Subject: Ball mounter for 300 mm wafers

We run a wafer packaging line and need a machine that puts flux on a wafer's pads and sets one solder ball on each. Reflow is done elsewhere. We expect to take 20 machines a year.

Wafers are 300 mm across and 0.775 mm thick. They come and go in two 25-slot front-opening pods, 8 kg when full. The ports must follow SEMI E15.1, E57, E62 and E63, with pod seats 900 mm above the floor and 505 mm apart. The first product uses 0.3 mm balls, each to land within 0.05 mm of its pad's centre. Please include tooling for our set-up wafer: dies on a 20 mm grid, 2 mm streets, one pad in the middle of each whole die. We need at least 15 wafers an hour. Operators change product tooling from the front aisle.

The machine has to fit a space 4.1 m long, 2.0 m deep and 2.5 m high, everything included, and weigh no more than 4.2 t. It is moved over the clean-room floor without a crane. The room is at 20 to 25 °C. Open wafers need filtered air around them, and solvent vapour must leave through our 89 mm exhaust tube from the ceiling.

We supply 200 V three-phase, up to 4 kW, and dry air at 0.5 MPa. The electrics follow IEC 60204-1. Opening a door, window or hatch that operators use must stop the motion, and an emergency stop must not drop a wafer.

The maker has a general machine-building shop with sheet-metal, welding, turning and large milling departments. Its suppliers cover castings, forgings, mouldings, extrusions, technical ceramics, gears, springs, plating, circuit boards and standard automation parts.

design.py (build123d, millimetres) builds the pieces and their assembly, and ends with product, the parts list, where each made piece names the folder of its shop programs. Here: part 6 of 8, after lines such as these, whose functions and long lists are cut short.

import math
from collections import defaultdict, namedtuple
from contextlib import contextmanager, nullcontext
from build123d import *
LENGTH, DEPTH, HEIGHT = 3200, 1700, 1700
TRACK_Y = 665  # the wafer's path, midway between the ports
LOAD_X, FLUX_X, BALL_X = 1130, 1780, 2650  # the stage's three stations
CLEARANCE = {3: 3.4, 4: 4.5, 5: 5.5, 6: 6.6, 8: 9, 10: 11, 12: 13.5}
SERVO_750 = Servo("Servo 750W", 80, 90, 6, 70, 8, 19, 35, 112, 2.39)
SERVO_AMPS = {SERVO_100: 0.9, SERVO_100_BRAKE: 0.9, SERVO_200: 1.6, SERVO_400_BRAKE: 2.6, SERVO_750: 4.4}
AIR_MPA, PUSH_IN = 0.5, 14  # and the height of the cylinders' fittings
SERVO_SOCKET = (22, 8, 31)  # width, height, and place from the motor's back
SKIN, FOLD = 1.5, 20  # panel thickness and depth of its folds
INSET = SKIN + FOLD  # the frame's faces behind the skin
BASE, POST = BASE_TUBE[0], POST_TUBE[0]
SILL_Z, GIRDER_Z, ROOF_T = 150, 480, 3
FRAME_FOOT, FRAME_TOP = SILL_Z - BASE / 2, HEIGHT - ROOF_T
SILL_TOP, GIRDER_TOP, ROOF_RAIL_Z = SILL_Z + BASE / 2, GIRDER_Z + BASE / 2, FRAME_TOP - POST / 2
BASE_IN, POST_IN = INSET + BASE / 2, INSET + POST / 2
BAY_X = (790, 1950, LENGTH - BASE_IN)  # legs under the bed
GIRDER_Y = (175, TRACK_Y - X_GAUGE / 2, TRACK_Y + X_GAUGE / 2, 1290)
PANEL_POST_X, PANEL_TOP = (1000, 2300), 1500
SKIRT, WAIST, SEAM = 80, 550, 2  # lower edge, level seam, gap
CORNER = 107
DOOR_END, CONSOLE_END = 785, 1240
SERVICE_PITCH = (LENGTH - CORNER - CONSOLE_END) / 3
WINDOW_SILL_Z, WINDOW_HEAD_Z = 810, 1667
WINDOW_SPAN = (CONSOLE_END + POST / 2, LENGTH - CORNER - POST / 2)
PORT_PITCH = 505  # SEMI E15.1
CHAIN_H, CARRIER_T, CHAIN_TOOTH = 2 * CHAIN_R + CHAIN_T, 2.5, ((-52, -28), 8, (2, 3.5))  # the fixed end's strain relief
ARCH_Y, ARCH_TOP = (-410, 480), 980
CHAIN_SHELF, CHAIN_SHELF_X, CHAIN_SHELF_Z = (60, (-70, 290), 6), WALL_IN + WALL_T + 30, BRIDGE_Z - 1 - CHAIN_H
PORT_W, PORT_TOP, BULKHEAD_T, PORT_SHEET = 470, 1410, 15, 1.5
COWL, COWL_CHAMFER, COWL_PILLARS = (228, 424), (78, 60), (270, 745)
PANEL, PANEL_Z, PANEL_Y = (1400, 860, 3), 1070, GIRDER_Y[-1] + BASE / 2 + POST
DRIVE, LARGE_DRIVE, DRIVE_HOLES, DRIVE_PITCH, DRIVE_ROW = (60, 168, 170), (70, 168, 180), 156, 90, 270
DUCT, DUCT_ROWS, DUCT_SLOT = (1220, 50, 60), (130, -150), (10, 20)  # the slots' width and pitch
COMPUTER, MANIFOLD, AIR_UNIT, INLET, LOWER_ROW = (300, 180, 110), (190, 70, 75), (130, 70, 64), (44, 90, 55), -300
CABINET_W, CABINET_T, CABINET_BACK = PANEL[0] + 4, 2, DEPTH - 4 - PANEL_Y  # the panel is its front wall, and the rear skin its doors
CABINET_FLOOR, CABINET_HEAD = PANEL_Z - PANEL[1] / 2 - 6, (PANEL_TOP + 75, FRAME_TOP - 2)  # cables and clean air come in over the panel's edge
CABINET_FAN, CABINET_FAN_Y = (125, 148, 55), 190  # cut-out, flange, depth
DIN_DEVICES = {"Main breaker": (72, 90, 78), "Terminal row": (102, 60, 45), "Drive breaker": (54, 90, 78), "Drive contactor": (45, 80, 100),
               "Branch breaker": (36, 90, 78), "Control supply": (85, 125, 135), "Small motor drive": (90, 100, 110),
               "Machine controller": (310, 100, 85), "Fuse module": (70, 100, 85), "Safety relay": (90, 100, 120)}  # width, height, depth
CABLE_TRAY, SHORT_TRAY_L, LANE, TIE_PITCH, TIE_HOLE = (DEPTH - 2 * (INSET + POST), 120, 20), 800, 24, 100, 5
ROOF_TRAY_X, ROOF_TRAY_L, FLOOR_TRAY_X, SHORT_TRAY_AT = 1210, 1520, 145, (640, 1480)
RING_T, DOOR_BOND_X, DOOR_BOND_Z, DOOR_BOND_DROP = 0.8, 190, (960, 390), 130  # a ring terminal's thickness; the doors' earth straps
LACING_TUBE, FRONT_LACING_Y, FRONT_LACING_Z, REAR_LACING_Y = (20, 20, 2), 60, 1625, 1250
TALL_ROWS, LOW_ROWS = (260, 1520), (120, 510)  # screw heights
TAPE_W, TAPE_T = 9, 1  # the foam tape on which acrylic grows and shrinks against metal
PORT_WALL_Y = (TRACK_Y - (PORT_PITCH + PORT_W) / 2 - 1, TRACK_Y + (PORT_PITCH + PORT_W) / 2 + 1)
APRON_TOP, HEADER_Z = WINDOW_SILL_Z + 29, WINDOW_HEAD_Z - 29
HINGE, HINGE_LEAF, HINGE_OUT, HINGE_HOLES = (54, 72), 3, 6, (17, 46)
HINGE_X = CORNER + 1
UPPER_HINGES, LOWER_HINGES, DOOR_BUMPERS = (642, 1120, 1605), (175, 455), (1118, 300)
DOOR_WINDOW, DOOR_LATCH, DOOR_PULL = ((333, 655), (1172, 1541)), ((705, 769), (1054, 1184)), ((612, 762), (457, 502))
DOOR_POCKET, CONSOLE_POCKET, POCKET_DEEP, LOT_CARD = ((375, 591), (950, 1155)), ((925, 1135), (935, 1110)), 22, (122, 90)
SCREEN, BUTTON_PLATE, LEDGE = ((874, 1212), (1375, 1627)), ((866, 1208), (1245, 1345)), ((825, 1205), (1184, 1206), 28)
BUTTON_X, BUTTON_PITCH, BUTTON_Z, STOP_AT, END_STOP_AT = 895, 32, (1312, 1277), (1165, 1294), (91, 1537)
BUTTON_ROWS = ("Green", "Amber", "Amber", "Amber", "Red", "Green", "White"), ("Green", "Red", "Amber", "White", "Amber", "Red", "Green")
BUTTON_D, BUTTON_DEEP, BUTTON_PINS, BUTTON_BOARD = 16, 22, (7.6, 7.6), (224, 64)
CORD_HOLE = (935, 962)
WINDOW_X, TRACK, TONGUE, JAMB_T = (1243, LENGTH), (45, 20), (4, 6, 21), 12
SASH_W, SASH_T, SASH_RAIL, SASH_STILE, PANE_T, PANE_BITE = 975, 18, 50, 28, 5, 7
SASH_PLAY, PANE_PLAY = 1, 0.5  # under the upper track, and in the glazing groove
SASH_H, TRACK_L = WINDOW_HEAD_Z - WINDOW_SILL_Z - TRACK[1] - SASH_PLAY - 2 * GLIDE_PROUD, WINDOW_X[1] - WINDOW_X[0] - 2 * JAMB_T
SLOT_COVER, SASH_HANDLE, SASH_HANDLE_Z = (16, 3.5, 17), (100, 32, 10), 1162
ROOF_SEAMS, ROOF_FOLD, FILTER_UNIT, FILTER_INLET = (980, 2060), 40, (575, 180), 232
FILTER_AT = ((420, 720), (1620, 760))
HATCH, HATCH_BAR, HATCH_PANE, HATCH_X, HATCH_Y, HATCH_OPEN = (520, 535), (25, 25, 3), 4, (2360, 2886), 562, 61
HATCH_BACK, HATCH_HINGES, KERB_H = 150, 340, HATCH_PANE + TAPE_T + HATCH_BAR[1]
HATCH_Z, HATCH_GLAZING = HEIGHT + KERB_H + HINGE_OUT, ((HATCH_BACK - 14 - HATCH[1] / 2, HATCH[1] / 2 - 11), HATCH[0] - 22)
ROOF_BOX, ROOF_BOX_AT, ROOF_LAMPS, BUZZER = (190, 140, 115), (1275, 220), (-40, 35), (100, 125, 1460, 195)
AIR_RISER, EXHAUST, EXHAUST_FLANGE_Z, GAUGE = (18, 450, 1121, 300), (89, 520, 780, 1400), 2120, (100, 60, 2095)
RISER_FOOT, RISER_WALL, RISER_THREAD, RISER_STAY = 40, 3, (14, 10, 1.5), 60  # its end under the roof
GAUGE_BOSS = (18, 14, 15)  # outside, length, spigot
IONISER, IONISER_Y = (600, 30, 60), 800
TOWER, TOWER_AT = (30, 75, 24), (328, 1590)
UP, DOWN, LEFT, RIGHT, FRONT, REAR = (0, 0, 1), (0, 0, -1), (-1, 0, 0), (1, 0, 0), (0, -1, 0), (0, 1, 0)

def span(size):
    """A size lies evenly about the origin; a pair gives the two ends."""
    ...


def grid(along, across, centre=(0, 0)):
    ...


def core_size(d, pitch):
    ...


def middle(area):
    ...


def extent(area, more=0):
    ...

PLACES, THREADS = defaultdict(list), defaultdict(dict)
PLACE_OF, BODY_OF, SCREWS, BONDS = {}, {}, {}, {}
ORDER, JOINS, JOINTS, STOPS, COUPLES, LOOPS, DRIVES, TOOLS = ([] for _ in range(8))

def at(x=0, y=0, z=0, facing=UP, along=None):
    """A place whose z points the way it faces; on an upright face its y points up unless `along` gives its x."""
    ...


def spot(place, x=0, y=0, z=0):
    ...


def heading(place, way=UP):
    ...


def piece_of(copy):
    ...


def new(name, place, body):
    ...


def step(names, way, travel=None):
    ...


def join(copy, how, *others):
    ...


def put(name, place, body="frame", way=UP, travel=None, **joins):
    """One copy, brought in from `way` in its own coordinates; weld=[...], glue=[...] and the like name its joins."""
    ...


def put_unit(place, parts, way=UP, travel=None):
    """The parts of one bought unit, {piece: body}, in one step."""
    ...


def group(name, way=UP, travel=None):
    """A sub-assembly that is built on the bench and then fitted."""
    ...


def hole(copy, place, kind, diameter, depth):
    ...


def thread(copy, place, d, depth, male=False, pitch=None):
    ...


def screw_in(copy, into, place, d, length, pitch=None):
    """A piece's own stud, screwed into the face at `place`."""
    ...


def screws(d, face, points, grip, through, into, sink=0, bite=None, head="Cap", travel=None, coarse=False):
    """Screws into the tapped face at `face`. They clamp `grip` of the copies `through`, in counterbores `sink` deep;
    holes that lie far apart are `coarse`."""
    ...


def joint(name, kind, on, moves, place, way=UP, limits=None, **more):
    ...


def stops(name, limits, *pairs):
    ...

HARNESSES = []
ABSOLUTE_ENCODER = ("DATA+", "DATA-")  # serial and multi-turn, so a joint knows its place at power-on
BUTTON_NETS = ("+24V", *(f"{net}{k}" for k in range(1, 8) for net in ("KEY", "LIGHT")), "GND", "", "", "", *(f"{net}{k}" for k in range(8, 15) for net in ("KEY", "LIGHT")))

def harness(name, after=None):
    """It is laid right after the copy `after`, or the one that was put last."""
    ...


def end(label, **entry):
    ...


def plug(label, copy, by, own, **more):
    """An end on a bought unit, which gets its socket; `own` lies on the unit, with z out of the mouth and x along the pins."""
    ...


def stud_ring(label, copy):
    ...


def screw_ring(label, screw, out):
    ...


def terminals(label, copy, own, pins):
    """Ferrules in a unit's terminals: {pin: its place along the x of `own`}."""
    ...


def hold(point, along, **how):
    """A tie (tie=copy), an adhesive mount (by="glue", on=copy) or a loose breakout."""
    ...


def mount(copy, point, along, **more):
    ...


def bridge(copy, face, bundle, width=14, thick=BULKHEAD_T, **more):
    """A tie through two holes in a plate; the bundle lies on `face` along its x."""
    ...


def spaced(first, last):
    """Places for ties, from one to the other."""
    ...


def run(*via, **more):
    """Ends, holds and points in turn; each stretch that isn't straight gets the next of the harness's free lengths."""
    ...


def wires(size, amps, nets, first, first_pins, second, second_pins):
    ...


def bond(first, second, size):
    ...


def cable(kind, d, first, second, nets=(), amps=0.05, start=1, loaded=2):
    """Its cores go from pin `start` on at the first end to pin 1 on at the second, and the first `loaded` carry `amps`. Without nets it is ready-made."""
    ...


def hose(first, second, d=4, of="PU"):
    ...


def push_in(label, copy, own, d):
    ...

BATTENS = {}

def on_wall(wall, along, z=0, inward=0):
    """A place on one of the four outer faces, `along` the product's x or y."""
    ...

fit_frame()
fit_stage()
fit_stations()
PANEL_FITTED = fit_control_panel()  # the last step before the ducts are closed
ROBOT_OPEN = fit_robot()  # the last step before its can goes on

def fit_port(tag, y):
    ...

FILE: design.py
def fit_pod(seat, dock, pins):
    shell, *_ = put_unit(seat, dict.fromkeys(("Pod shell", "Pod frame", "Pod door"), dock))
    join(shell, "rests", *pins)


def fit_cowl(k):
    """It goes on last, over the plugs of the port's feed."""
    cowl, pillars = put("Port cowl", PLACE_OF[f"Port bulkhead-{k}"], way=LEFT, travel=500), [f"Cowl pillar-{2 * k - 1}", f"Cowl pillar-{2 * k}"]
    faces = [PLACE_OF[pillar] * Pos(0, 0, COWL[0] - PORT_SHEET) for pillar in pillars]
    screw_in(put("Cowl knob", faces[0] * Pos(0, 0, PORT_SHEET)), pillars[0], faces[0], 5, 10 - PORT_SHEET)
    hole(cowl, faces[0] * Pos(0, 0, PORT_SHEET), "clearance", CLEARANCE[5], PORT_SHEET)
    screws(5, faces[1], [(0, 0)], PORT_SHEET, [cowl], pillars[1], bite=7, head="Button")


def fix_panel(panel, wall, columns, rows):
    """Button screws into the battens; columns: {batten's place: screw's offset from it}."""
    for along, offset in columns.items():
        screws(5, on_wall(wall, along + offset, 0, SKIN), [(0, z) for z in rows], SKIN, [panel], BATTENS[wall, along], bite=7, head="Button")


def hang_panel(name, wall, ends, rows, columns=None):
    panel = put(name, on_wall(wall, sum(ends) / 2))
    fix_panel(panel, wall, columns or {ends[0]: 13, ends[1]: -13}, rows)
    return panel


def fit_ports():
    hang_panel("Port wall strip", LEFT, (FOLD + 1, PORT_WALL_Y[0]), (260, 1370), {POST_IN: -13, TRACK_Y - PORT_PITCH: -30})
    hang_panel("Port wall panel", LEFT, (PORT_WALL_Y[1], DEPTH - FOLD - 1), (260, 1370), {TRACK_Y + PORT_PITCH: 30, DEPTH - POST_IN: 13})
    for k, y in enumerate(span(PORT_PITCH), 1):
        fit_pod(*fit_port(f"port {k}", TRACK_Y + y))


fit_ports()


def fit_through(head, nut, face, d, thickness, through, **more):
    """A panel part whose threaded barrel is held by a nut from behind."""
    front = put(head, face, **more)
    for copy in through:
        hole(copy, face, "clearance", d + 0.3, thickness)
    back = put(nut, face * Pos(0, 0, -thickness), way=DOWN, travel=30)
    screw_in(front, back, PLACE_OF[back], d, 16 - thickness, 1)
    return front


def fit_hinge(kind, place, fixed, moving, body, opened=0, skins=((), ())):
    """A butt hinge with its pin along the y of `place`, over the sheets `skins` if there are any."""
    leaves = [new(f"{kind} hinge fixed leaf", place, "frame"), new(f"{kind} hinge moving leaf", place * Rot(0, -opened, 0), body)]
    step(leaves, heading(place * Rot(0, -opened / 2, 0)), 40)
    for leaf, side, into, skin in zip(leaves, (-1, 1), (fixed, moving), skins):
        screws(4, PLACE_OF[leaf] * Pos(side * HINGE_HOLES[0], 0, -HINGE_OUT - SKIN * len(skin)), grid(0, HINGE_HOLES[1]), HINGE_LEAF + SKIN * len(skin), [leaf, *skin], into, bite=5.5, head="Button", coarse=bool(skin))
    return leaves


def tape_on(name, face, bases, way=UP):
    """An acrylic piece on its frame of foam tape, on the side `way` of the face that `bases` share."""
    body = BODY_OF[bases[0]]
    tape = put(f"{name} tape", face * Pos(0, 0, min(way[2], 0) * TAPE_T), body, way, glue=bases)
    return put(name, face * Pos(0, 0, way[2] * TAPE_T), body, way, glue=[tape])


def fit_switch(name, face, member):
    switch = put(name, face, travel=40)
    screws(4, face, grid(34, 0), 5, [switch], member, 5, 5)
    return switch


def fit_roof():
    top, sheets = at(0, DEPTH / 2, HEIGHT), {}
    bar = put("Rear lacing bar", at(0, REAR_LACING_Y, FRAME_TOP - POST - LACING_TUBE[1] / 2), way=DOWN, travel=40)
    for k, x in enumerate((POST_IN, LENGTH - POST_IN), 1):
        screws(6, at(x, REAR_LACING_Y, FRAME_TOP - POST, DOWN), [(0, 0)], LACING_TUBE[1], [bar], f"End roof rail-{k}", bite=6)
    for x in HATCH_X:
        fit_switch("Guard switch", at(x, INSET + POST, ROOF_RAIL_Z + 10, REAR, RIGHT), "Long roof rail-1")
    for name, unit_at in (("Loader roof", FILTER_AT[0]), ("Flux roof", FILTER_AT[1]), ("Ball roof", None)):
        with group(name.lower(), UP, 250):
            sheet = sheets[name] = put(name, top)
            if name == "Loader roof":
                duct = put("Exhaust duct", at(*EXHAUST[2:], HEIGHT), weld=[sheet])
                put("Exhaust flange", at(*EXHAUST[2:], EXHAUST_FLANGE_Z), weld=[duct])
                wall = at(EXHAUST[2] - EXHAUST[0] / 2, EXHAUST[3], GAUGE[2], LEFT)
                hole(duct, wall, "clearance", GAUGE_BOSS[2], 5)
                boss = put("Gauge boss", wall * Pos(0, 0, GAUGE_BOSS[1]), weld=[duct])
                gauge, _ = put_unit(wall, dict.fromkeys(("Exhaust gauge", "Exhaust gauge dial"), "frame"))
                screw_in(gauge, boss, PLACE_OF[boss], 10, 9, 1)
                hole(boss, PLACE_OF[boss], "core", core_size(10, 1), 2 * GAUGE_BOSS[1])
                stem = fit_through("Tower stem", "Roof nut", at(*TOWER_AT, HEIGHT), 16, ROOF_T, [sheet])
                ORDER[-2]["put"] += [new(f"Tower {colour} tier", PLACE_OF[stem], "frame") for colour in ("green", "amber", "red")]
            elif name == "Flux roof":
                riser = put("Air riser", at(*AIR_RISER[2:], HEIGHT), weld=[sheet])
                put("Roof cable tray", at(ROOF_TRAY_X, DEPTH / 2, FRAME_TOP - CABLE_TRAY[2], UP, REAR), way=DOWN, weld=[sheet, riser])
                fitting = put("Riser fitting", PLACE_OF[riser] * Pos(0, 0, -RISER_FOOT), way=DOWN)
                screw_in(fitting, riser, PLACE_OF[fitting] * at(facing=DOWN), *RISER_THREAD)
                thread(riser, PLACE_OF[riser] * Pos(0, 0, AIR_RISER[1]), RISER_THREAD[0], RISER_THREAD[1] + 3, pitch=RISER_THREAD[2])  # for the fab's line
                box = put("Ioniser control", at(*ROOF_BOX_AT, HEIGHT))
                ORDER[-1]["put"] += [new(f"Ioniser {lamp} lamp", PLACE_OF[box] * at(x, -ROOF_BOX[1] / 2, 50, FRONT), "frame") for lamp, x in zip(("run", "fault"), ROOF_LAMPS)]
                screws(3, PLACE_OF[box], grid(ROOF_BOX[0] + 20, 0), 2, [box], sheet, head="Button")
                fit_through("Alarm sounder", "Roof nut", at(*BUZZER[2:], HEIGHT), 16, ROOF_T, [sheet])
            else:
                kerb = put("Hatch kerb", at(sum(HATCH_X) / 2, HATCH_Y + 1.5 + HATCH_BAR[0] / 2, HEIGHT))
                screws(5, PLACE_OF[kerb] * at(facing=DOWN), [(x, 0) for x in (-480, 0, 480)], ROOF_T, [sheet], kerb, head="Button")
                bar, buffers = put("Ioniser bar", at(BALL_X, IONISER_Y, FRAME_TOP), way=DOWN), []
                screws(5, PLACE_OF[bar], grid(IONISER[0] - 60, 0), ROOF_T, [sheet], bar, head="Button")
                for x in (x - HATCH[0] / 2 + 15 for x in HATCH_X):
                    stop = put("Hatch stop", at(x, HATCH_Y, HATCH_Z))
                    screws(5, at(x, HATCH_Y, HEIGHT, DOWN), grid(0, (-60, -155)), ROOF_T, [sheet], stop, head="Button")
                    buffers.append(put("Hatch buffer", at(x, HATCH_Y, HATCH_Z, along=FRONT) * Rot(0, -HATCH_OPEN, 0) * Pos(280, 0, -HINGE_OUT), way=DOWN, glue=[stop]))
            if unit_at:
                unit = put("Filter unit", at(*unit_at, FRAME_TOP), way=DOWN)
                screws(5, PLACE_OF[unit], grid(FILTER_UNIT[0] - 40, FILTER_UNIT[0] - 40), ROOF_T, [sheet], unit, head="Button")
    for sheet, ends in zip(sheets.values(), zip((INSET, *ROOF_SEAMS), (*ROOF_SEAMS, LENGTH - INSET))):
        for k, y in enumerate((POST_IN, DEPTH - POST_IN), 1):
            screws(5, at(0, y, FRAME_TOP), grid((ends[0] + 25, ends[1] - 25), 0), ROOF_T, [sheet], f"Long roof rail-{k}", bite=6, head="Button")
    for body, x, buffer in zip(("left hatch", "right hatch"), HATCH_X, buffers):
        pin = at(x, HATCH_Y, HATCH_Z, along=FRONT)
        leaf = pin * Rot(0, -HATCH_OPEN, 0) * Pos((HATCH[1] + 1.5) / 2, 0, -HINGE_OUT - HATCH_BAR[1] / 2)
        with group(body, FRONT):
            stiles = [put("Hatch stile", leaf * Pos(0, y, 0), body) for y in span(HATCH[0] - HATCH_BAR[0])]
            rails = [put(name, leaf * Pos(side * (HATCH[1] - 1.5 - width) / 2, 0, 0), body, weld=stiles) for name, side, width in (("Hatch back rail", -1, HATCH_BACK), ("Hatch rail", 1, HATCH_BAR[0]))]
            pane = tape_on("Hatch pane", leaf * Pos(0, 0, -HATCH_BAR[1] / 2), stiles + rails, DOWN)
            put("Guard tag", PLACE_OF[pane] * at(HATCH[1] / 2 - 66, 0, -HATCH_PANE, DOWN), body, glue=[pane])
        for y in span(HATCH_HINGES):
            leaves = fit_hinge("Hatch", pin * Pos(0, y, 0), kerb, rails[0], body, HATCH_OPEN)
        joint(body, "hinge", "frame", body, pin * Pos(0, y, 0), REAR, (0, HATCH_OPEN), holds_by=leaves)
        stops(body, (0, HATCH_OPEN), (stiles[0], buffer), (pane, sheet))


def fit_walls():
    corners = []
    for wall, x, batten in ((FRONT, 0, CORNER - POST / 2), (FRONT, LENGTH, LENGTH - CORNER), (REAR, 0, CORNER), (REAR, LENGTH, LENGTH - CORNER)):
        inward = 1 if x == 0 else -1
        corners.append(put("Corner panel" if corners else "Hinge corner panel", at(x, DEPTH * (wall == REAR), (SKIRT + HEIGHT) / 2, wall, (inward, 0, 0))))
        fix_panel(corners[-1], wall, {batten: x + inward * (CORNER - 13) - batten}, TALL_ROWS)
    with group("port wall head", LEFT):
        head, face = put("Port wall head", on_wall(LEFT, DEPTH / 2)), on_wall(LEFT, *END_STOP_AT)
        put("Stop guard", face)
        fit_through("Stop button head", "Stop contact block", face * Pos(0, 0, 2), 22, 2 + SKIN, [head])
    fix_panel(head, LEFT, {POST_IN: -13, TRACK_Y: 0, DEPTH - POST_IN: 13}, (1450, 1665))
    return corners[0]


def fit_console():
    columns = {DOOR_END + 3 + POST / 2: -13, CONSOLE_END: -13}
    hang_panel("Console lower panel", FRONT, (DOOR_END, CONSOLE_END), LOW_ROWS, columns)
    with group("console", FRONT):
        panel = put("Console panel", on_wall(FRONT, (DOOR_END + CONSOLE_END) / 2))
        ledge = put("Console ledge", on_wall(FRONT, middle(LEDGE)[0], LEDGE[1][0]), weld=[panel])
        bezel, glass = put_unit(on_wall(FRONT, *middle(SCREEN)), dict.fromkeys(("Monitor bezel", "Monitor glass"), "frame"))
        join(bezel, "snap", panel)  # by its own spring clips
        join(glass, "glue", bezel)
        plate, buttons = put("Button plate", on_wall(FRONT, *middle(BUTTON_PLATE))), []
        screws(3, PLACE_OF[plate], grid(*extent(BUTTON_PLATE, -14)), 3, [plate], panel, head="Button")
        for z, row in zip(BUTTON_Z, BUTTON_ROWS):
            for k, colour in enumerate(row):
                buttons.append(put(f"{colour} button", on_wall(FRONT, BUTTON_X + k * BUTTON_PITCH, z, -3), snap=[plate]))
                hole(plate, PLACE_OF[buttons[-1]], "clearance", BUTTON_D + 0.2, 3)
        put("Button board", at(BUTTON_X + 3 * BUTTON_PITCH, BUTTON_DEEP - 3, sum(BUTTON_Z) / 2, REAR), travel=30, solder=buttons)
        put("Stop collar", on_wall(FRONT, *STOP_AT, -3))
        fit_through("Stop button head", "Stop contact block", on_wall(FRONT, *STOP_AT, -5), 22, 5, [plate])
        pocket = tape_on("Console pocket", on_wall(FRONT, *middle(CONSOLE_POCKET)), [panel])
        put("Touch pad", PLACE_OF[pocket] * Pos(-40, -8, POCKET_DEEP), glue=[pocket])
        grommet = put("Cord grommet", on_wall(FRONT, *CORD_HOLE), snap=[panel])
        for wall in (pocket, panel):
            hole(wall, PLACE_OF[grommet] * Pos(0, 0, TAPE_T + 2), "clearance", 8, TAPE_T + 2 + SKIN)
    fix_panel(panel, FRONT, columns, (590, 1665))
    put("Stylus", PLACE_OF[ledge] * Pos(10, SKIN + 6, LEDGE[2] - SKIN - 6), way=REAR, travel=25, rests=[ledge])


def fit_windows():
    ends, centre = (CONSOLE_END, LENGTH - CORNER), on_wall(FRONT, sum(WINDOW_X) / 2, (WINDOW_SILL_Z + WINDOW_HEAD_Z) / 2)
    skins = [hang_panel("Apron panel", FRONT, ends, (590,)), put("Header panel", on_wall(FRONT, sum(ends) / 2))]
    fix_panel(skins[0], FRONT, {CONSOLE_END + k * SERVICE_PITCH: 0 for k in (1, 2)}, (590,))
    for x, batten, facing in zip(WINDOW_SPAN, ends, (RIGHT, LEFT)):
        fit_switch("Guard switch", at(x, SKIN + FOLD / 2, HEADER_Z - 30, facing, UP), BATTENS[FRONT, batten])
    half, travel = (WINDOW_HEAD_Z - WINDOW_SILL_Z) / 2, TRACK_L - SASH_W
    with group("sliding windows", FRONT):
        tracks, rails = [put("Window track", centre * Pos(0, -half, 0))], {}
        for body, side in (("left window", -1), ("right window", 1)):
            sash = centre * Pos(side * travel / 2, -SASH_PLAY / 2, (TRACK[0] - side * TONGUE[2]) / 2)
            with group(body):
                put("Sash pane", sash * Pos(0, -1, 0), body)
                stiles = [put("Sash stile", sash * Rot(0, 0, turn) * Pos(-SASH_W / 2, 0, 0), body, LEFT) for turn in (0, 180)]
                for turn in (0, 180):
                    rail = rails[body] = put("Sash rail", sash * Rot(0, 0, turn) * Pos(0, -SASH_H / 2, 0), body, FRONT)
                    for x, stile in zip(span(SASH_W - 20), stiles[::1 if turn == 0 else -1]):
                        screws(4, PLACE_OF[rail] * at(x, SASH_RAIL, 0, FRONT), [(0, 0)], SASH_RAIL - 13, [rail], stile, 13, 13)
                    put("Sash glide", PLACE_OF[rail], body, FRONT, snap=[rail])
                    put("Slot cover", PLACE_OF[rail] * Pos(0, SLOT_COVER[2], SASH_T / 2), body, snap=[rail])
                put("Guard tag", at(WINDOW_SPAN[side > 0] - 5 * side, spot(sash)[1] + SASH_T / 2, HEADER_Z - 18, REAR), body, glue=[rail])
                if side < 0:
                    handle = put("Sash handle", PLACE_OF[stiles[0]] * Pos(12, SASH_HANDLE_Z - spot(centre)[2], SASH_T / 2), body)
                    screws(4, PLACE_OF[handle] * at(facing=DOWN), grid(0, SASH_HANDLE[0]), SASH_T - 5, [stiles[0]], handle, 5, 12)
            joint(body, "slide", "frame", body, sash * Pos(0, -SASH_H / 2, 0), (-side, 0, 0), (0, travel))
        tracks.append(put("Window track", centre * Rot(0, 0, 180) * Pos(0, -half, 0), way=FRONT))
        jambs = []
        for side in (-1, 1):
            jambs.append(put("Window jamb", centre * Rot(0, 0, 90 - 90 * side) * Pos((TRACK_L + JAMB_T) / 2, 0, 0), way=RIGHT))
            for y, track in zip(span(2 * half), tracks):
                screws(5, centre * at(side * TRACK_L / 2, y, TRACK[0] / 2, (side, 0, 0)), [(0, 0)], JAMB_T - 6, [jambs[-1]], track, 6)
    for (body, rail), order in zip(rails.items(), (1, -1)):
        stops(body, (0, travel), *[(rail, jamb) for jamb in jambs[::order]])
    for k, (track, skin) in enumerate(zip(tracks, skins), 1):
        screws(5, PLACE_OF[track] * Pos(0, 0, -SKIN), [(x, 0) for x in (-810, 0, 810)], TRACK[0] - 11 + SKIN, [track, skin], f"Window bar-{k}", 11, 6, coarse=True)


def fit_doors(corner):
    batten = BATTENS[FRONT, CORNER - POST / 2]
    doors = (("Loader door", UPPER_HINGES, "Door latch", DOOR_LATCH, ROOF_RAIL_Z, "Long roof rail-1"), ("Lower loader door", LOWER_HINGES, "Door pull", DOOR_PULL, SILL_Z, "Long sill-1"))
    for (name, hinges, grip, grip_at, switch_z, rail), bumper_z, bond_z in zip(doors, DOOR_BUMPERS, DOOR_BOND_Z):
        body, inside = name.lower(), on_wall(FRONT, DOOR_END - 130, switch_z, INSET)
        switch = fit_switch("Door switch", inside, rail)
        studs = [put("Earth stud", at(INSET + POST, POST_IN, bond_z - DOOR_BOND_DROP, RIGHT), weld=["Loader post-1"])]
        with group(body, FRONT):
            door = put(name, on_wall(FRONT, 0), body)
            strip = put("Hinge strip" if hinges is UPPER_HINGES else "Lower hinge strip", on_wall(FRONT, HINGE_X + HINGE_HOLES[0], 0, SKIN), body, DOWN, weld=[door])
            put(grip, on_wall(FRONT, *middle(grip_at)), body, snap=[door])
            magnet = put("Door magnet", inside * Pos(0, 0, 10), body, DOWN, glue=[door])
            studs.append(put("Earth stud", at(DOOR_BOND_X, SKIN, bond_z, REAR, RIGHT), body, weld=[door]))
            if name == "Loader door":
                tape_on("Door pane", on_wall(FRONT, *middle(DOOR_WINDOW), SKIN), [door], DOWN)
                pocket = tape_on("Door pocket", on_wall(FRONT, *middle(DOOR_POCKET)), [door])
                put("Lot card", PLACE_OF[pocket] * Pos(-35, 30, POCKET_DEEP), body, glue=[pocket])
        for z in hinges:
            fit_hinge("Door", on_wall(FRONT, HINGE_X, z, -HINGE_OUT), batten, strip, body, skins=([corner], [door]))
        bumper = put("Door bumper", on_wall(FRONT, 18, bumper_z), glue=[corner])
        joint(body, "hinge", "frame", body, at(HINGE_X, -HINGE_OUT, hinges[1]), DOWN, (0, 180))
        stops(body, (0, 180), (magnet, switch), (door, bumper))
        harness(f"Door bond {len(PLACES['Door switch'])}")
        run(stud_ring("frame", studs[0]), (125, 45, bond_z - DOOR_BOND_DROP / 2), stud_ring("door", studs[1]))
        bond("frame", "door", 2.5)


def fit_skin():
    fit_roof()
    corner = fit_walls()
    fit_console()
    fit_windows()
    fit_doors(corner)


fit_skin()


def on_panel(x, y, z):
    return spot(PLACE_OF["Mounting panel-1"], x, y, z)


def panel_tie(x, y, bundle, width=LANE):
    return bridge("Mounting panel-1", PLACE_OF["Mounting panel-1"] * at(x, y, along=REAR), bundle, width, PANEL[2])


def face_tie(x, z, bundle, along=DOWN):
    """On the side of the panel that faces the stations."""
    return bridge("Mounting panel-1", at(x, PANEL_Y, z, FRONT, along), bundle, thick=PANEL[2])


def tray_tie(tray, x, lane, bundle, side=1):
    return hold(spot(PLACE_OF[tray], x, (lane - 2.5) * LANE, (SKIN + side * (SKIN + bundle + 1)) / 2), heading(PLACE_OF[tray], RIGHT), tie=tray)


def roof_ties(lane, bundle, last=150):
    """Along the roof tray, from over the control panel to the front."""
    return [tray_tie("Roof cable tray-1", y - DEPTH / 2, lane, bundle, -1) for y in range(1350, last - 1, -TIE_PITCH)]


def front_tie(x, bundle=8):
    return hold((x, FRONT_LACING_Y + (LACING_TUBE[0] + bundle + 1) / 2, FRONT_LACING_Z), RIGHT, tie="Loader lacing bar-1" if x < DOOR_END else "Process lacing bar-1")


def rear_tie(x, side, bundle):
    return hold(spot(PLACE_OF["Rear lacing bar-1"], x, side * (LACING_TUBE[0] + bundle + 1) / 2), RIGHT, tie="Rear lacing bar-1")


def device_side(copy, side, z, x=0):
    """A place on a rail device's upper (1) or lower (-1) face."""
    return at(x, side * DIN_DEVICES[piece_of(copy)][1] / 2, z, (0, side, 0), RIGHT)


def device_front(copy, x, y=0):
    return at(x, y, DIN_DEVICES[piece_of(copy)][2])


def along_duct(side, z):
    """Leads all ends of the harness through the slots of the upper (1) or lower (-1) duct, and along it at the height z."""
    duct = f"Wire duct-{1 if side > 0 else 2}"
    place, row = PLACE_OF[duct], []
    for label, entry in HARNESSES[-1]["ends"].items():
        x, y, _ = spot(place.inverse(), *entry["at"])
        row.append((DUCT_SLOT[1] * round(x / DUCT_SLOT[1]), math.copysign(DUCT[1] / 2, y), label))
    slots = sorted({x for x, *_ in row})
    forks = {x: hold(spot(place, x, 0, z), heading(place, RIGHT)) for x in slots[1:-1]}
    for x, y, label in row:
        run(label, spot(place, x, y, z), *[spot(place, x, 0, z)] * (x not in forks), forks[min(forks, key=lambda fork: abs(fork - x))], dressed=True,
            **({"cover": "sleeve"} if label == "inlet" else {}))  # these wires stay live
    if len(forks) > 1:
        run(*forks.values(), dressed=True, **{"in": duct})


SERVO_DRIVES = ["Stage servo drive-1", *(f"Twin servo drive-{k}" for k in range(1, 8))]
PLC, FUSES, RELAY, ROW, COMPUTER_COPY = "Machine controller-1", "Fuse module-1", "Safety relay-1", "Terminal row-1", "Vision computer-1"
MAINS_LEVEL, CONTROL_LEVEL = 14, 32  # heights over the panel


def row_terminals(label, side, numbers, start=1):
    """The row's terminals: 1 to 6 the phases in pairs, 7 to 10 earth, 11 and 12 the filter units."""
    return terminals(label, ROW, device_side(ROW, side, MAINS_LEVEL), {n - start + 1: 8.2 * (n - 6.5) for n in numbers})


def wire_mains():
    def poles(label, copy, side):
        count = 2 if copy.startswith("Branch") else 3
        pitch = DIN_DEVICES[piece_of(copy)][0] / count if "contactor" in copy else 18
        return terminals(label, copy, device_side(copy, side, MAINS_LEVEL), {k + 1: (k - (count - 1) / 2) * pitch for k in range(count)})

    def devices(side):
        return [poles(label, copy, side) for label, copy in (("Q1", "Main breaker-1"), ("Q2", "Drive breaker-1"), ("K1", "Drive contactor-1"),
                                                             ("K2", "Drive contactor-2"), ("Q3", "Branch breaker-1"), ("Q4", "Branch breaker-2"))]

    def phases(suffix=""):
        return [f"L{k}{suffix}" for k in three]

    three, earth = (1, 2, 3), ["PE"]
    harness("Lower mains wiring", PANEL_FITTED)
    main, breaker, first, second, fans, control = devices(-1)
    row = row_terminals("X1", -1, (1, 2, 3, 4, 5, 7, 8, 9, 10, 11, 12))
    inlet = terminals("inlet", "Supply inlet-1", at(0, INLET[1] / 2 - 12, MAINS_LEVEL, REAR, RIGHT), {k + 1: 9 * (k - 1.5) for k in range(4)})
    wires(4, 10, phases("_IN"), inlet, three, main, three)
    wires(4, 0, earth, inlet, [4], row, [7])
    wires(4, 0, earth, row, [8], stud_ring("panel", "Earth stud-1"), [1])
    wires(2.5, 8, phases(), row, (1, 3, 5), breaker, three)
    wires(2.5, 3, phases(), row, (2, 4), control, three)
    wires(2.5, 8, phases("_K"), first, three, second, three)
    wires(1.5, 0.7, phases("_FAN")[1:], fans, three, row, (11, 12))
    wires(2.5, 0, ["GND>PE"], terminals("zero volts", "Control supply-1", device_side("Control supply-1", -1, MAINS_LEVEL, 10), {1: 0}), [1], row, [10])
    along_duct(-1, MAINS_LEVEL)
    run("h2", on_panel(-440, DUCT_ROWS[1] - 30, MAINS_LEVEL), *[panel_tie(-440, y, 4.2) for y in (-260, -350)], on_panel(-440, -425, 40), on_panel(-440, -500, 0), stud_ring("frame", "Earth stud-2"))
    wires(4, 0, earth, row, [9], "frame", [1])

    harness("Upper mains wiring", PANEL_FITTED)
    main, breaker, first, second, fans, control = devices(1)
    row, supply = row_terminals("X1", 1, (1, 3, 4, 5, 6, 7, 8, 9)), poles("supply", "Control supply-1", 1)
    drives = [plug(f"drive {k}", copy, "pluggable 5.08 4", at(0, 12 - DRIVE[1] / 2, MAINS_LEVEL + 3, FRONT, RIGHT), keyed="like plugs carry the same nets") for k, copy in enumerate(SERVO_DRIVES, 1)]
    wires(4, 10, phases(), main, three, row, (1, 3, 5))
    wires(2.5, 0.7, phases()[1:], row, (4, 6), fans, three)
    wires(2.5, 8, phases("_Q"), breaker, three, first, three)
    wires(1.5, 3, phases("_CONTROL")[:2], control, three, supply, three)
    wires(1.5, 0, earth, row, [8], supply, [3])
    wires(1.5, 8, phases("_DRIVE"), second, three, drives[0], three)
    wires(1.5, 0, earth, row, [7], drives[0], [4])
    wires(1.5, 0, earth, row, [9], drives[-1], [4])  # a ring; each drive is also screwed to the bare, earthed panel
    for k, (a, b) in enumerate(zip(drives, drives[1:])):  # the plugs have two entries a pole
        wires(1.5, round(5.6 - 0.8 * k, 1), phases("_DRIVE") + earth, a, range(1, 5), b, range(1, 5))
    along_duct(1, MAINS_LEVEL)

    harness("Supply cable")  # it lies on the floor from behind the machine
    under = [bridge("Cross member-5", at(BAY_X[2], y, FRAME_FOOT, DOWN, REAR), 14) for y in range(240, 1361, 280)]
    behind = [bridge("Long sill-2", at(x, DEPTH - INSET - BASE, SILL_Z, FRONT, LEFT), 14) for x in (2850, 2400)]
    run(end("fab", by="open", at=[2580, DEPTH + 40, 7.5], out=list(FRONT)), (2580, 900, 7.5), (2585, 260, 7.5), (2700, 60, 7.5), (2900, -55, 7.5), (3080, -60, 7.5), (3135, 0, 35), (3130, 100, 80),
        *under, (3050, 1500, 88), *behind, (2250, 1565, 300), bridge("Base top rail-2", at(2230, DEPTH - INSET - BASE, GIRDER_Z, FRONT, UP), 14), (2230, 1580, 700),
        plug("inlet", "Supply inlet-1", "heavy-duty 4", at(z=INLET[2], along=REAR), amps=35, mm2=6))
    cable("4x4 blue cable", 14, "fab", "inlet", phases("_IN") + earth, 10, loaded=3)

    stud = put("Earth stud", at(2150, DEPTH - INSET - BASE, SILL_Z, FRONT, LEFT), weld=["Long sill-2"])
    harness("Second earth")  # the drives leak more than 10 mA (IEC 60204-1)
    run(stud_ring("frame", stud), (2150, 1575, 45), (2150, 1630, 4), end("fab", by="open", at=[2150, DEPTH + 40, 3.5], out=list(FRONT)))
    bond("frame", "fab", 10)
    nets = ["PE", *phases("_FAN")[1:]]
    inlets = [at(x, FILTER_UNIT[0] / 2, -60, REAR) for x in (60, -60)]
    harness("Filter supply")
    run(row_terminals("X1", 1, (10, 11, 12), 10), on_panel(-410, 70, 40), on_panel(-480, 80, 70), on_panel(-640, 90, 150), *[mount("Cabinet side-2", on_panel(3.4 - CABINET_W / 2, y, 180), UP, after="Cabinet side-2") for y in spaced(160, 350)],
        on_panel(-690, 440, 120), on_panel(-680, 465, 0), (2310, 1330, 1590), *[rear_tie(x, 1, 6) for x in spaced(2200, 1850)], (1740, REAR_LACING_Y, 1610), plug("fan", "Filter unit-2", "M12 power 3", inlets[0]))
    cable("3x0.75 cable", 5.7, "X1", "fan", nets, 0.7, loaded=3)
    harness("Filter link")
    run(plug("out", "Filter unit-2", "M12 power 3", inlets[1]), (1500, REAR_LACING_Y, 1610), *[rear_tie(x, 1, 6) for x in spaced(1400, 660)], (540, REAR_LACING_Y, 1610),
        plug("fan", "Filter unit-1", "M12 power 3", inlets[0]))
    cable("3x0.75 cable", 5.7, "out", "fan", nets, 0.35, loaded=3)


def wire_controls():
    def power(label, copy, side, x=0, poles=2):
        return plug(label, copy, f"pluggable 5.08 {poles}", device_side(copy, side, CONTROL_LEVEL, x), keyed="coding pins")

    def feed(size, amps, channel, source, target):
        first = 2 * ((channel - 1) % 4) + 1
        wires(size, amps, (f"+24V_{channel}", "GND"), source, (first, first + 1), target, (1, 2))

    harness("Lower 24 V wiring", PANEL_FITTED)
    supply, bus = (terminals(label, copy, device_side(copy, -1, CONTROL_LEVEL, -26), {1: -4, 2: 4}) for label, copy in (("supply", "Control supply-1"), ("bus", FUSES)))
    wires(4, 18, ("+24V", "GND"), supply, (1, 2), bus, (1, 2))
    fuses, relay, contacts = power("fuses", FUSES, -1, 10, 8), power("relay", RELAY, -1, -20, 4), power("safety contacts", RELAY, -1, 20, 4)
    for channel, pin, net, amps, load in ((1, 1, "+24V_MOTORS", 4.2, power("motors", "Small motor drive-1", -1)), (4, 3, "+24V_LINKS", 4.9, power("links", PLC, -1, 60))):
        wires(1.5, amps, [f"+24V_{channel}"], fuses, [2 * channel - 1], contacts, [pin])  # every 24 V motor is fed through the safety relay's contacts
        wires(1.5, amps, [net], contacts, [pin + 1], load, [1])
        wires(1.5, amps, ["GND"], fuses, [2 * channel], load, [2])
    feed(0.75, 2.2, 2, fuses, power("controller", PLC, -1, -130))
    feed(0.75, 1, 3, fuses, relay)
    wires(0.75, 0.1, ("DUMP", "GND"), relay, (3, 4), plug("dump valve", "Air service unit-1", "pluggable 5.08 2", at(0, AIR_UNIT[1] / 2 - 12, CONTROL_LEVEL, REAR, RIGHT), keyed="coding pins"), (1, 2))
    along_duct(-1, CONTROL_LEVEL)

    harness("Upper 24 V wiring", PANEL_FITTED)
    fuses, relay = power("fuses", FUSES, 1, 0, 4), power("relay", RELAY, 1, 0, 10)
    drives = [plug(f"drive {k}", copy, "pluggable 3.81 4", at(20, 12 - DRIVE[1] / 2, CONTROL_LEVEL + 3, FRONT, RIGHT), keyed="like plugs carry the same nets") for k, copy in enumerate(SERVO_DRIVES, 1)]
    feed(0.75, 4, 5, fuses, drives[-1])
    for k, (a, b) in enumerate(zip(drives, drives[1:]), 1):
        feed(0.75, 0.5 * k, 5, b, a)
        wires(0.5, 0.02 * k, ("STO1", "STO2"), b, (3, 4), a, (3, 4))
    wires(0.5, 0.16, ("STO1", "STO2"), relay, (9, 10), drives[-1], (3, 4))
    feed(0.75, 2.5, 6, fuses, plug("computer", COMPUTER_COPY, "pluggable 5.08 2", at(65, 12 - COMPUTER[1] / 2, CONTROL_LEVEL, FRONT, RIGHT)))
    coils = [terminals(f"K{k}", f"Drive contactor-{k}", device_side(f"Drive contactor-{k}", 1, CONTROL_LEVEL), {"A1": -15, "A2": -5, "21": 5, "22": 15}) for k in (1, 2)]
    for k, coil in enumerate(coils):
        wires(0.75, 0.25, (f"COIL{k + 1}", "GND", f"MIRROR{k + 1}"), relay, range(3 * k + 1, 3 * k + 4), coil, ("A1", "A2", "21"))
    wires(0.75, 0.01, ["MIRROR"], coils[0], ["22"], coils[1], ["22"])
    wires(0.75, 0.01, ("SAFE", "RESET"), relay, (7, 8), power("controller", PLC, 1, 120), (1, 2))
    along_duct(1, CONTROL_LEVEL)

    def patch(name, first, second, *points):
        harness(name, "Duct cover-2")
        run(plug("out", first[0], "RJ45", first[1]), *points, plug("in", second[0], "RJ45", second[1]))
        cable("Cat6", 4, "out", "in")

    bus_in, bus_out = (at(x, DRIVE[1] / 2 - 12, 130, REAR, RIGHT) for x in (12, -12))
    patch("Small motor bus", (PLC, device_front(PLC, -130)), ("Small motor drive-1", device_front("Small motor drive-1", 25, 10)))
    patch("Servo bus", ("Small motor drive-1", device_front("Small motor drive-1", -25, 10)), (SERVO_DRIVES[-1], bus_in),
          on_panel(-5, 40, 170), on_panel(-5, 200, 110), on_panel(-5, 350, 100), on_panel(25, 410, 110))
    for k, (a, b) in enumerate(zip(SERVO_DRIVES[1:], SERVO_DRIVES), 1):
        patch(f"Drive link {k}", (a, bus_out), (b, bus_in))
    patch("Computer link", (PLC, device_front(PLC, -100)), (COMPUTER_COPY, at(-95, -50, COMPUTER[2])))

    harness("Cabinet fan cable", "Duct cover-2")
    floor = [mount("Cabinet floor-1", (x, PANEL_Y + CABINET_FAN_Y, CABINET_FLOOR + 2.5), RIGHT) for x in (1330, 1460)]
    run(plug("fuses", FUSES, "pluggable 5.08 2", device_front(FUSES, 12), keyed="coding pins"), on_panel(450, -70, 135), on_panel(400, -200, 95),
        mount("Valve manifold-1", on_panel(380, LOWER_ROW, MANIFOLD[2] + 2.5), DOWN), on_panel(375, -410, 150), *floor, plug("fan", "Cabinet fan-1", "lead", at(-CABINET_FAN[1] / 2, 0, 3, LEFT)))
    cable("2x0.25 cable", 4, "fuses", "fan", ("+24V_8", "GND"), 0.25)
    harness("Valve cable", "Duct cover-2")
    run(plug("controller", PLC, "D-sub 25", device_front(PLC, 40, -12)), plug("valves", "Valve manifold-1", "D-sub 25", at(-20, 0, MANIFOLD[2])))
    nets = ["+24V_2", "GND", *(f"{name}{k + 1}" for name, count in (("VALVE", 6), ("EJECTOR", 4), ("VACUUM", 4), ("PRESSURE", 3)) for k in range(count))]
    cable("19x0.25 cable", 8.4, "controller", "valves", nets, 0.6)


def wire_console():
    def on_monitor(label, by, x):
        return plug(label, "Monitor bezel-1", by, at(x, 40, -45, DOWN))

    harness("Console loom")
    foot, ties = panel_tie(428, 330, 12), roof_ties(2, 15, 350)
    run(plug("controller", PLC, "D-sub 37", device_front(PLC, 40, 12)), on_panel(310, 60, 170), on_panel(415, 180, 80), foot)
    run(plug("fuses", FUSES, "pluggable 5.08 2", device_front(FUSES, -12)), on_panel(430, 130, 100), foot)
    run(foot, on_panel(428, 430, 45), on_panel(428, 560, 35), *ties, cover="ties")
    for label, by, x in (("video", "HDMI", 100), ("usb", "USB-A", 130)):
        run(plug(label, COMPUTER_COPY, by, at(x, COMPUTER[1] / 2 - 12, 70, REAR, RIGHT)), on_panel(420, 570, 55), ties[0])
    for label, by, x in (("supply", "pluggable 5.08 2", 130), ("picture", "HDMI", 100), ("touch", "USB-B", 70)):
        run(ties[-1], on_monitor(label, by, x))
    run(ties[-1], (1110, 170, 1630), *[mount("Monitor bezel-1", (1000, 50, z), DOWN) for z in spaced(1540, 1410)], end("buttons", board="Button board-1", ref="J1"))
    cable("2x0.75 cable", 5.6, "fuses", "supply", ("+24V_7", "GND"), 1.1)
    cable("HDMI cable", 6, "video", "picture")
    cable("USB cable", 4.5, "usb", "touch", amps=0.2)
    cable("32x0.14 cable", 8.6, "controller", "buttons", ("+24V_SENSORS>+24V", *BUTTON_NETS[1:]), 0.1, loaded=1)

    harness("Touch pad cord")
    x, z = CORD_HOLE
    run(plug("pad", "Touch pad-1", "lead", at(60, 0, 6, RIGHT)), (1125, -30, 975), (1095, -30, 940), (1020, -32, 962), (x + 10, -25, z), (x, 0, z), (x, 25, z + 30),
        *[mount("Console panel-1", (x, SKIN + 2.5, high), UP) for high in (1060, 1200)], (850, 30, 1300), (900, 75, 1390),
        plug("hub", "Monitor bezel-1", "JST PH 4", at(-130, -80, -45, DOWN), fitted_in_place=True))
    cable("4x0.14 cable", 4, "hub", "pad", ("VBUS", "USB_D-", "USB_D+", "GND"))


def wire_roof():
    harness("Roof loom")
    foot, ties = panel_tie(404, 380, 10), roof_ties(1, 13, 350)
    source = plug("controller", PLC, "pluggable 3.81 12", device_front(PLC, 120, 12), keyed="coding pins")
    run(source, on_panel(385, 130, 120), on_panel(402, 260, 40), foot, on_panel(404, 430, 40), on_panel(404, 560, 25), *ties)
    run(ties[0], (1235, 1290, 1662), (1200, 1240, 1658), (1120, 1235, 1640), *[rear_tie(x, -1, 5) for x in spaced(1050, 430)], (375, 1232, 1660),
        *[mount("Loader roof-1", (TOWER_AT[0], y, FRAME_TOP - 3), REAR) for y in spaced(1310, 1490)], (TOWER_AT[0], TOWER_AT[1] - 25, 1655), plug("tower", "Tower stem-1", "lead", at(z=-16, facing=DOWN)))
    run(ties[-1], (1285, 305, 1668), mount("Flux roof-1", (1365, 275, FRAME_TOP - 3), (3, -2, 0)), (BUZZER[2] - 20, BUZZER[3] + 15, 1658), plug("sounder", "Alarm sounder-1", "lead", at(z=-16, facing=DOWN)))
    sockets_below = [at(x, 0, 0, DOWN) for x in (30, 70)]
    for own in sockets_below:
        hole("Flux roof-1", PLACE_OF["Ioniser control-1"] * own * at(facing=DOWN), "clearance", 22, ROOF_T)
    run(ties[-1], (1275, 270, 1625), plug("ioniser", "Ioniser control-1", "M12 4", sockets_below[0], keyed="male socket"))
    cable("4x0.25 cable", 4.8, source, "tower", ("GND", "RED", "AMBER", "GREEN"), 0.13)
    cable("4x0.25 cable", 4.8, source, "sounder", ("+24V_2", "GND", "TUNE1", "TUNE2"), 0.13, 5)
    cable("4x0.25 cable", 4.8, source, "ioniser", ("+24V_2", "ION_RUN", "GND", "ION_FAULT"), 0.6, 9, 3)

    harness("Ioniser cable")
    mounts = [mount("Flux roof-1", (x, 380, FRAME_TOP - 3), RIGHT) for x in spaced(1520, 1870)]
    mounts += [mount("Flux roof-1", (1950, y, FRAME_TOP - 3), REAR) for y in spaced(460, 720)]  # clear of the hatches' openings
    run(plug("control", "Ioniser control-1", "M12 4", sockets_below[1], keyed="female socket"), (1380, 270, 1615), (1440, 370, 1670), *mounts, (ROOF_SEAMS[1], IONISER_Y, 1648),
        mount("Ball roof-1", (2180, IONISER_Y, FRAME_TOP - 3), RIGHT), plug("bar", "Ioniser bar-1", "M12 4", at(-IONISER[0] / 2, 0, -30, LEFT)))
    cable("4x0.25 cable", 4.8, "control", "bar", ("ION_SUPPLY", "ION_BALANCE", "GND", "ION_ALARM"), 0.25, loaded=3)

def wire_safety():
    def switch(label, copy):
        return plug(label, copy, "lead", at(-25, 0, 5, LEFT))

    def stop(label, copy):
        return terminals(label, copy, at(z=-45, facing=DOWN), {k + 1: 6 * (k - 1.5) for k in range(4)})

    harness("Safety loom")
    contacts, guards = plug("contacts", RELAY, "pluggable 3.81 12", device_front(RELAY, 0, 10), keyed="coding pins"), plug("guards", RELAY, "pluggable 3.81 16", device_front(RELAY, 0, -10))
    foot, ties = panel_tie(452, 280, 15), roof_ties(3, 15)
    run(contacts, on_panel(510, 60, 160), foot)
    run(guards, on_panel(510, 60, 185), foot, cover="ties")
    run(foot, on_panel(452, 430, 45), on_panel(452, 560, 35), *ties, cover="ties")
    forks = [x - 120 for x in HATCH_X]
    left, right = [front_tie(x) for x in spaced(690, 150)], {x: front_tie(x, 10 if x < HATCH_X[0] else 8) for x in (*spaced(1295, forks[0])[:-1], *spaced(*forks)[:-1], *spaced(forks[1], 3000))}
    post = mount("Process post-1", (DOOR_END + 3 + POST / 2, INSET + POST + 5, FRONT_LACING_Z), RIGHT)
    down = [mount("Console batten-1", (CONSOLE_END - 5, INSET + 4, z), DOWN) for z in spaced(1560, 1350)]
    run(ties[-1], *map(front_tie, spaced(1105, 900)), post, *left, stop("end stop", "Stop contact block-1"))
    run(ties[-1], (1210, 100, 1635), (1225, 65, 1600), *down, (1195, 80, 1290), stop("console stop", "Stop contact block-2"))
    run(left[0], (640, 72, 1641), mount("Long roof rail-1", (585, POST_IN, FRAME_TOP - POST - 3), (-2, -1, 0)), (550, 17, 1652), (575, 15, 1675), switch("door", "Door switch-1"))
    run(ties[-1], *right.values(), (3040, 45, 1560), switch("right window", "Guard switch-4"))
    run(down[0], (1255, 27, 1525), (1275, 22, 1550), switch("left window", "Guard switch-3"))
    for k, (label, x) in enumerate(zip(("left hatch", "right hatch"), forks), 1):
        run(right[x], switch(label, f"Guard switch-{k}"))
    for k, label in enumerate(("end stop", "console stop", "door")):
        cable("4x0.25 cable", 4.8, contacts, label, ("TEST1", f"S{k + 1}_1", "TEST2", f"S{k + 1}_2"), 0.01, 4 * k + 1)
    for k, label in enumerate(("left window", "right window", "left hatch", "right hatch")):
        cable("4x0.25 cable", 4.8, guards, label, ("+24V_3", "GND", f"S{k + 5}_1", f"S{k + 5}_2"), start=4 * k + 1)


SERVO_AXES = (("stage X",), ("head X", "head Z"), ("head Y", "ball cameras"), ("cleaner", "stage theta"), ("stage Y", "stage Z"),
              ("robot lift", "robot shoulder"), ("port 1 elevator", "port 2 elevator"), ("squeegee Y", "flux cameras"))
SMALL_AXES = ("cloth take-up", "head spin", "robot elbow", "robot wrist")
SIGNALS = ("rear blade force", "front blade force", "pin sensors", "prealigner", "stage scale")
AIR_LINES = (("robot", "prealigner", "chuck", "lift pins 1"), ("lift pins 2", "ball dose", "ball recovery", "suction"),
             ("rear blade 1", "rear blade 2", "front blade 1", "front blade 2", "solvent pump"))  # the rows of the manifold's outlets
TOP_BAND, UPPER_BAND, LOWER_BAND, FOOT_BAND = 1455, 1145, 970, 652  # heights at which the panel's back is free for ties
MOTOR_OF = {entry["joint"]: entry["by"][0] for entry in DRIVES}


def net_name(axis):
    return axis.upper().replace(" ", "_")


def over_top(source, tie):
    """From a plug on the upper face of a unit over the panel's edge."""
    x, y, _ = HARNESSES[-1]["ends"][source]["at"]
    run(source, (x, y, PANEL_TOP), (x, PANEL_Y + 38, PANEL_TOP + 50), (HARNESSES[-1]["holds"][tie]["at"][0], PANEL_Y - 8, PANEL_TOP + 5), tie)


def servo_cables(exits):
    """One cable for each of a drive's axes, {axis: the way it leaves the motor's angled plug, or the place of its lead}. Gives their first tie.
    The encoder's pair is twisted and screened on its own; the screens end on the 630 V plug's shell and the drive's PE pin."""
    ends = []
    for axis, way in exits.items():
        motor, (copy, axes) = MOTOR_OF[axis], next(pair for pair in zip(SERVO_DRIVES, SERVO_AXES) if axis in pair[1])
        servo = next((kind for kind in SERVO_AMPS if f"{kind.name} case" == piece_of(motor)), None)
        nets = [net if net == "PE" else f"{net_name(axis)}_{net}" for net in ("U", "V", "W", "PE", *ABSOLUTE_ENCODER, "BRAKE+", "BRAKE-")[:8 if "Brake" in motor else 6]]
        ends.append(plug(f"{axis} drive", copy, f"pluggable 5.08 {len(nets)}", at(28 * axes.index(axis) - 14, DRIVE[1] / 2 - 12, 78, REAR, UP), keyed="coding pins"))
        if servo:
            plug(axis, motor, "M17 8" if "Brake" in motor else "M12 power 6", at(0, servo.square / 2 + SERVO_SOCKET[1], SERVO_SOCKET[2] - servo.body, REAR), exit=list(way), keyed="by the lengths of the branches")
        else:
            plug(axis, motor, "lead", way)
        size, d = (0.75, 8.2) if servo is SERVO_750 else (0.34, 6.8 if "Brake" in motor else 6.4)
        cable(f"{len(nets)}x{size} screened hybrid robot cable", d, ends[-1], axis, nets, SERVO_AMPS.get(servo, 1.4), loaded=3)
    tie = face_tie(HARNESSES[-1]["ends"][ends[0]]["at"][0], TOP_BAND, 4 + 5 * len(ends))  # beside the tips of the drive's screws, which would chafe
    for label in ends:
        over_top(label, tie)
    return tie


def through_window(source, tie, **more):
    """From a plug or fitting behind the panel through its window, on the level of the tie where that lies beside it."""
    (x, y, z), (tie_x, _, tie_z) = HARNESSES[-1]["ends"][source]["at"], HARNESSES[-1]["holds"][tie]["at"]
    gate, level = (1575, tie_z) if tie_x > 1650 else (tie_x, 790)
    behind = [(x + 45, y - 5, z)] if z < 900 else [(x, PANEL_Y + 78, 925), ((x + gate) / 2 - 20, PANEL_Y + 55, level + 35)]
    run(source, *behind, (gate, PANEL_Y - 5, level), tie, **more)


def valve_outlet(name, d):
    row, column = next((k, line.index(name)) for k, line in enumerate(AIR_LINES) if name in line)
    return push_in(f"{name} valve", "Valve manifold-1", at(-MANIFOLD[0] / 2, 13 * (row - 1), 12 + 13 * column, LEFT), d)


def air_line(name, tie, copy, own, d=4):
    """A hose from the manifold to a fitting. Gives the fitting's end."""
    through_window(valve_outlet(name, d), tie)
    hose(f"{name} valve", plug(f"{name} hose", copy, "fitting", own), d)
    return f"{name} hose"


def cylinder_lines(axis, air, tie):
    return [air_line(f"{axis} {k}", tie, MOTOR_OF[axis], at(0, air.square / 2 + PUSH_IN, z, REAR)) for k, z in enumerate((-6, 6 - air.body), 1)]


def small_motor_plug(axis, tie, **more):
    row, column = divmod(SMALL_AXES.index(axis), 2)
    through_window(plug(f"{axis} drive", "Small motor drive-1", "pluggable 3.81 6", device_side("Small motor drive-1", -1, 58 + 15 * column, 44 * row - 22), keyed="coding pins", fitted_in_place=True), tie, **more)
    return f"{axis} drive"


def signal_plug(name, tie):
    through_window(plug(f"{name} input", PLC, "pluggable 3.81 4", device_side(PLC, -1, 54, 22 * SIGNALS.index(name) - 140), keyed="coding pins", fitted_in_place=True), tie)
    return f"{name} input"


def work_bond(name, fork, last, out):
    """Earths what touches wafer or balls past its rails and bearings, from the panel to the work's last tie."""
    run(screw_ring("panel earth", BONDS[name, "panel"], RIGHT), fork)
    run(last, screw_ring("work earth", BONDS[name, "work"], out))
    bond("panel earth", "work earth", 1.5)


def chain_run(chain, carrier, face, bundle, thick):
    """Through a drag chain, from the tooth of its fixed end to a tie under `carrier`. Gives both ties."""
    place = PLACE_OF[chain]
    ties = hold(spot(place, -42, 0, CHAIN_TOOTH[2][1] + bundle / 2 + 0.3), heading(place, RIGHT), tie=chain), bridge(carrier, face, bundle, thick=thick)
    run(*ties, chain=True)
    return ties


def under_shelf(k, bundle):
    """Forward along a right wall under its chain shelf, and up round the shelf's end."""
    x, y, z = spot(PLACE_OF[f"Chain shelf-{k}"])
    face = x - CHAIN_SHELF[0] / 2 + bundle / 2 + 0.5
    return [*(mount(f"Right station wall-{k}", (face, along, ARCH_TOP + 15), FRONT) for along in spaced(1225, y - 30)), (x, y - 150, z - 30)]


def girder_mount(x, rise, along=DOWN):
    """On the rear girder, under the control panel."""
    return mount(f"Bed girder-{len(GIRDER_Y)}", (x, GIRDER_Y[-1] + BASE / 2 + 9, GIRDER_Z + rise), along)
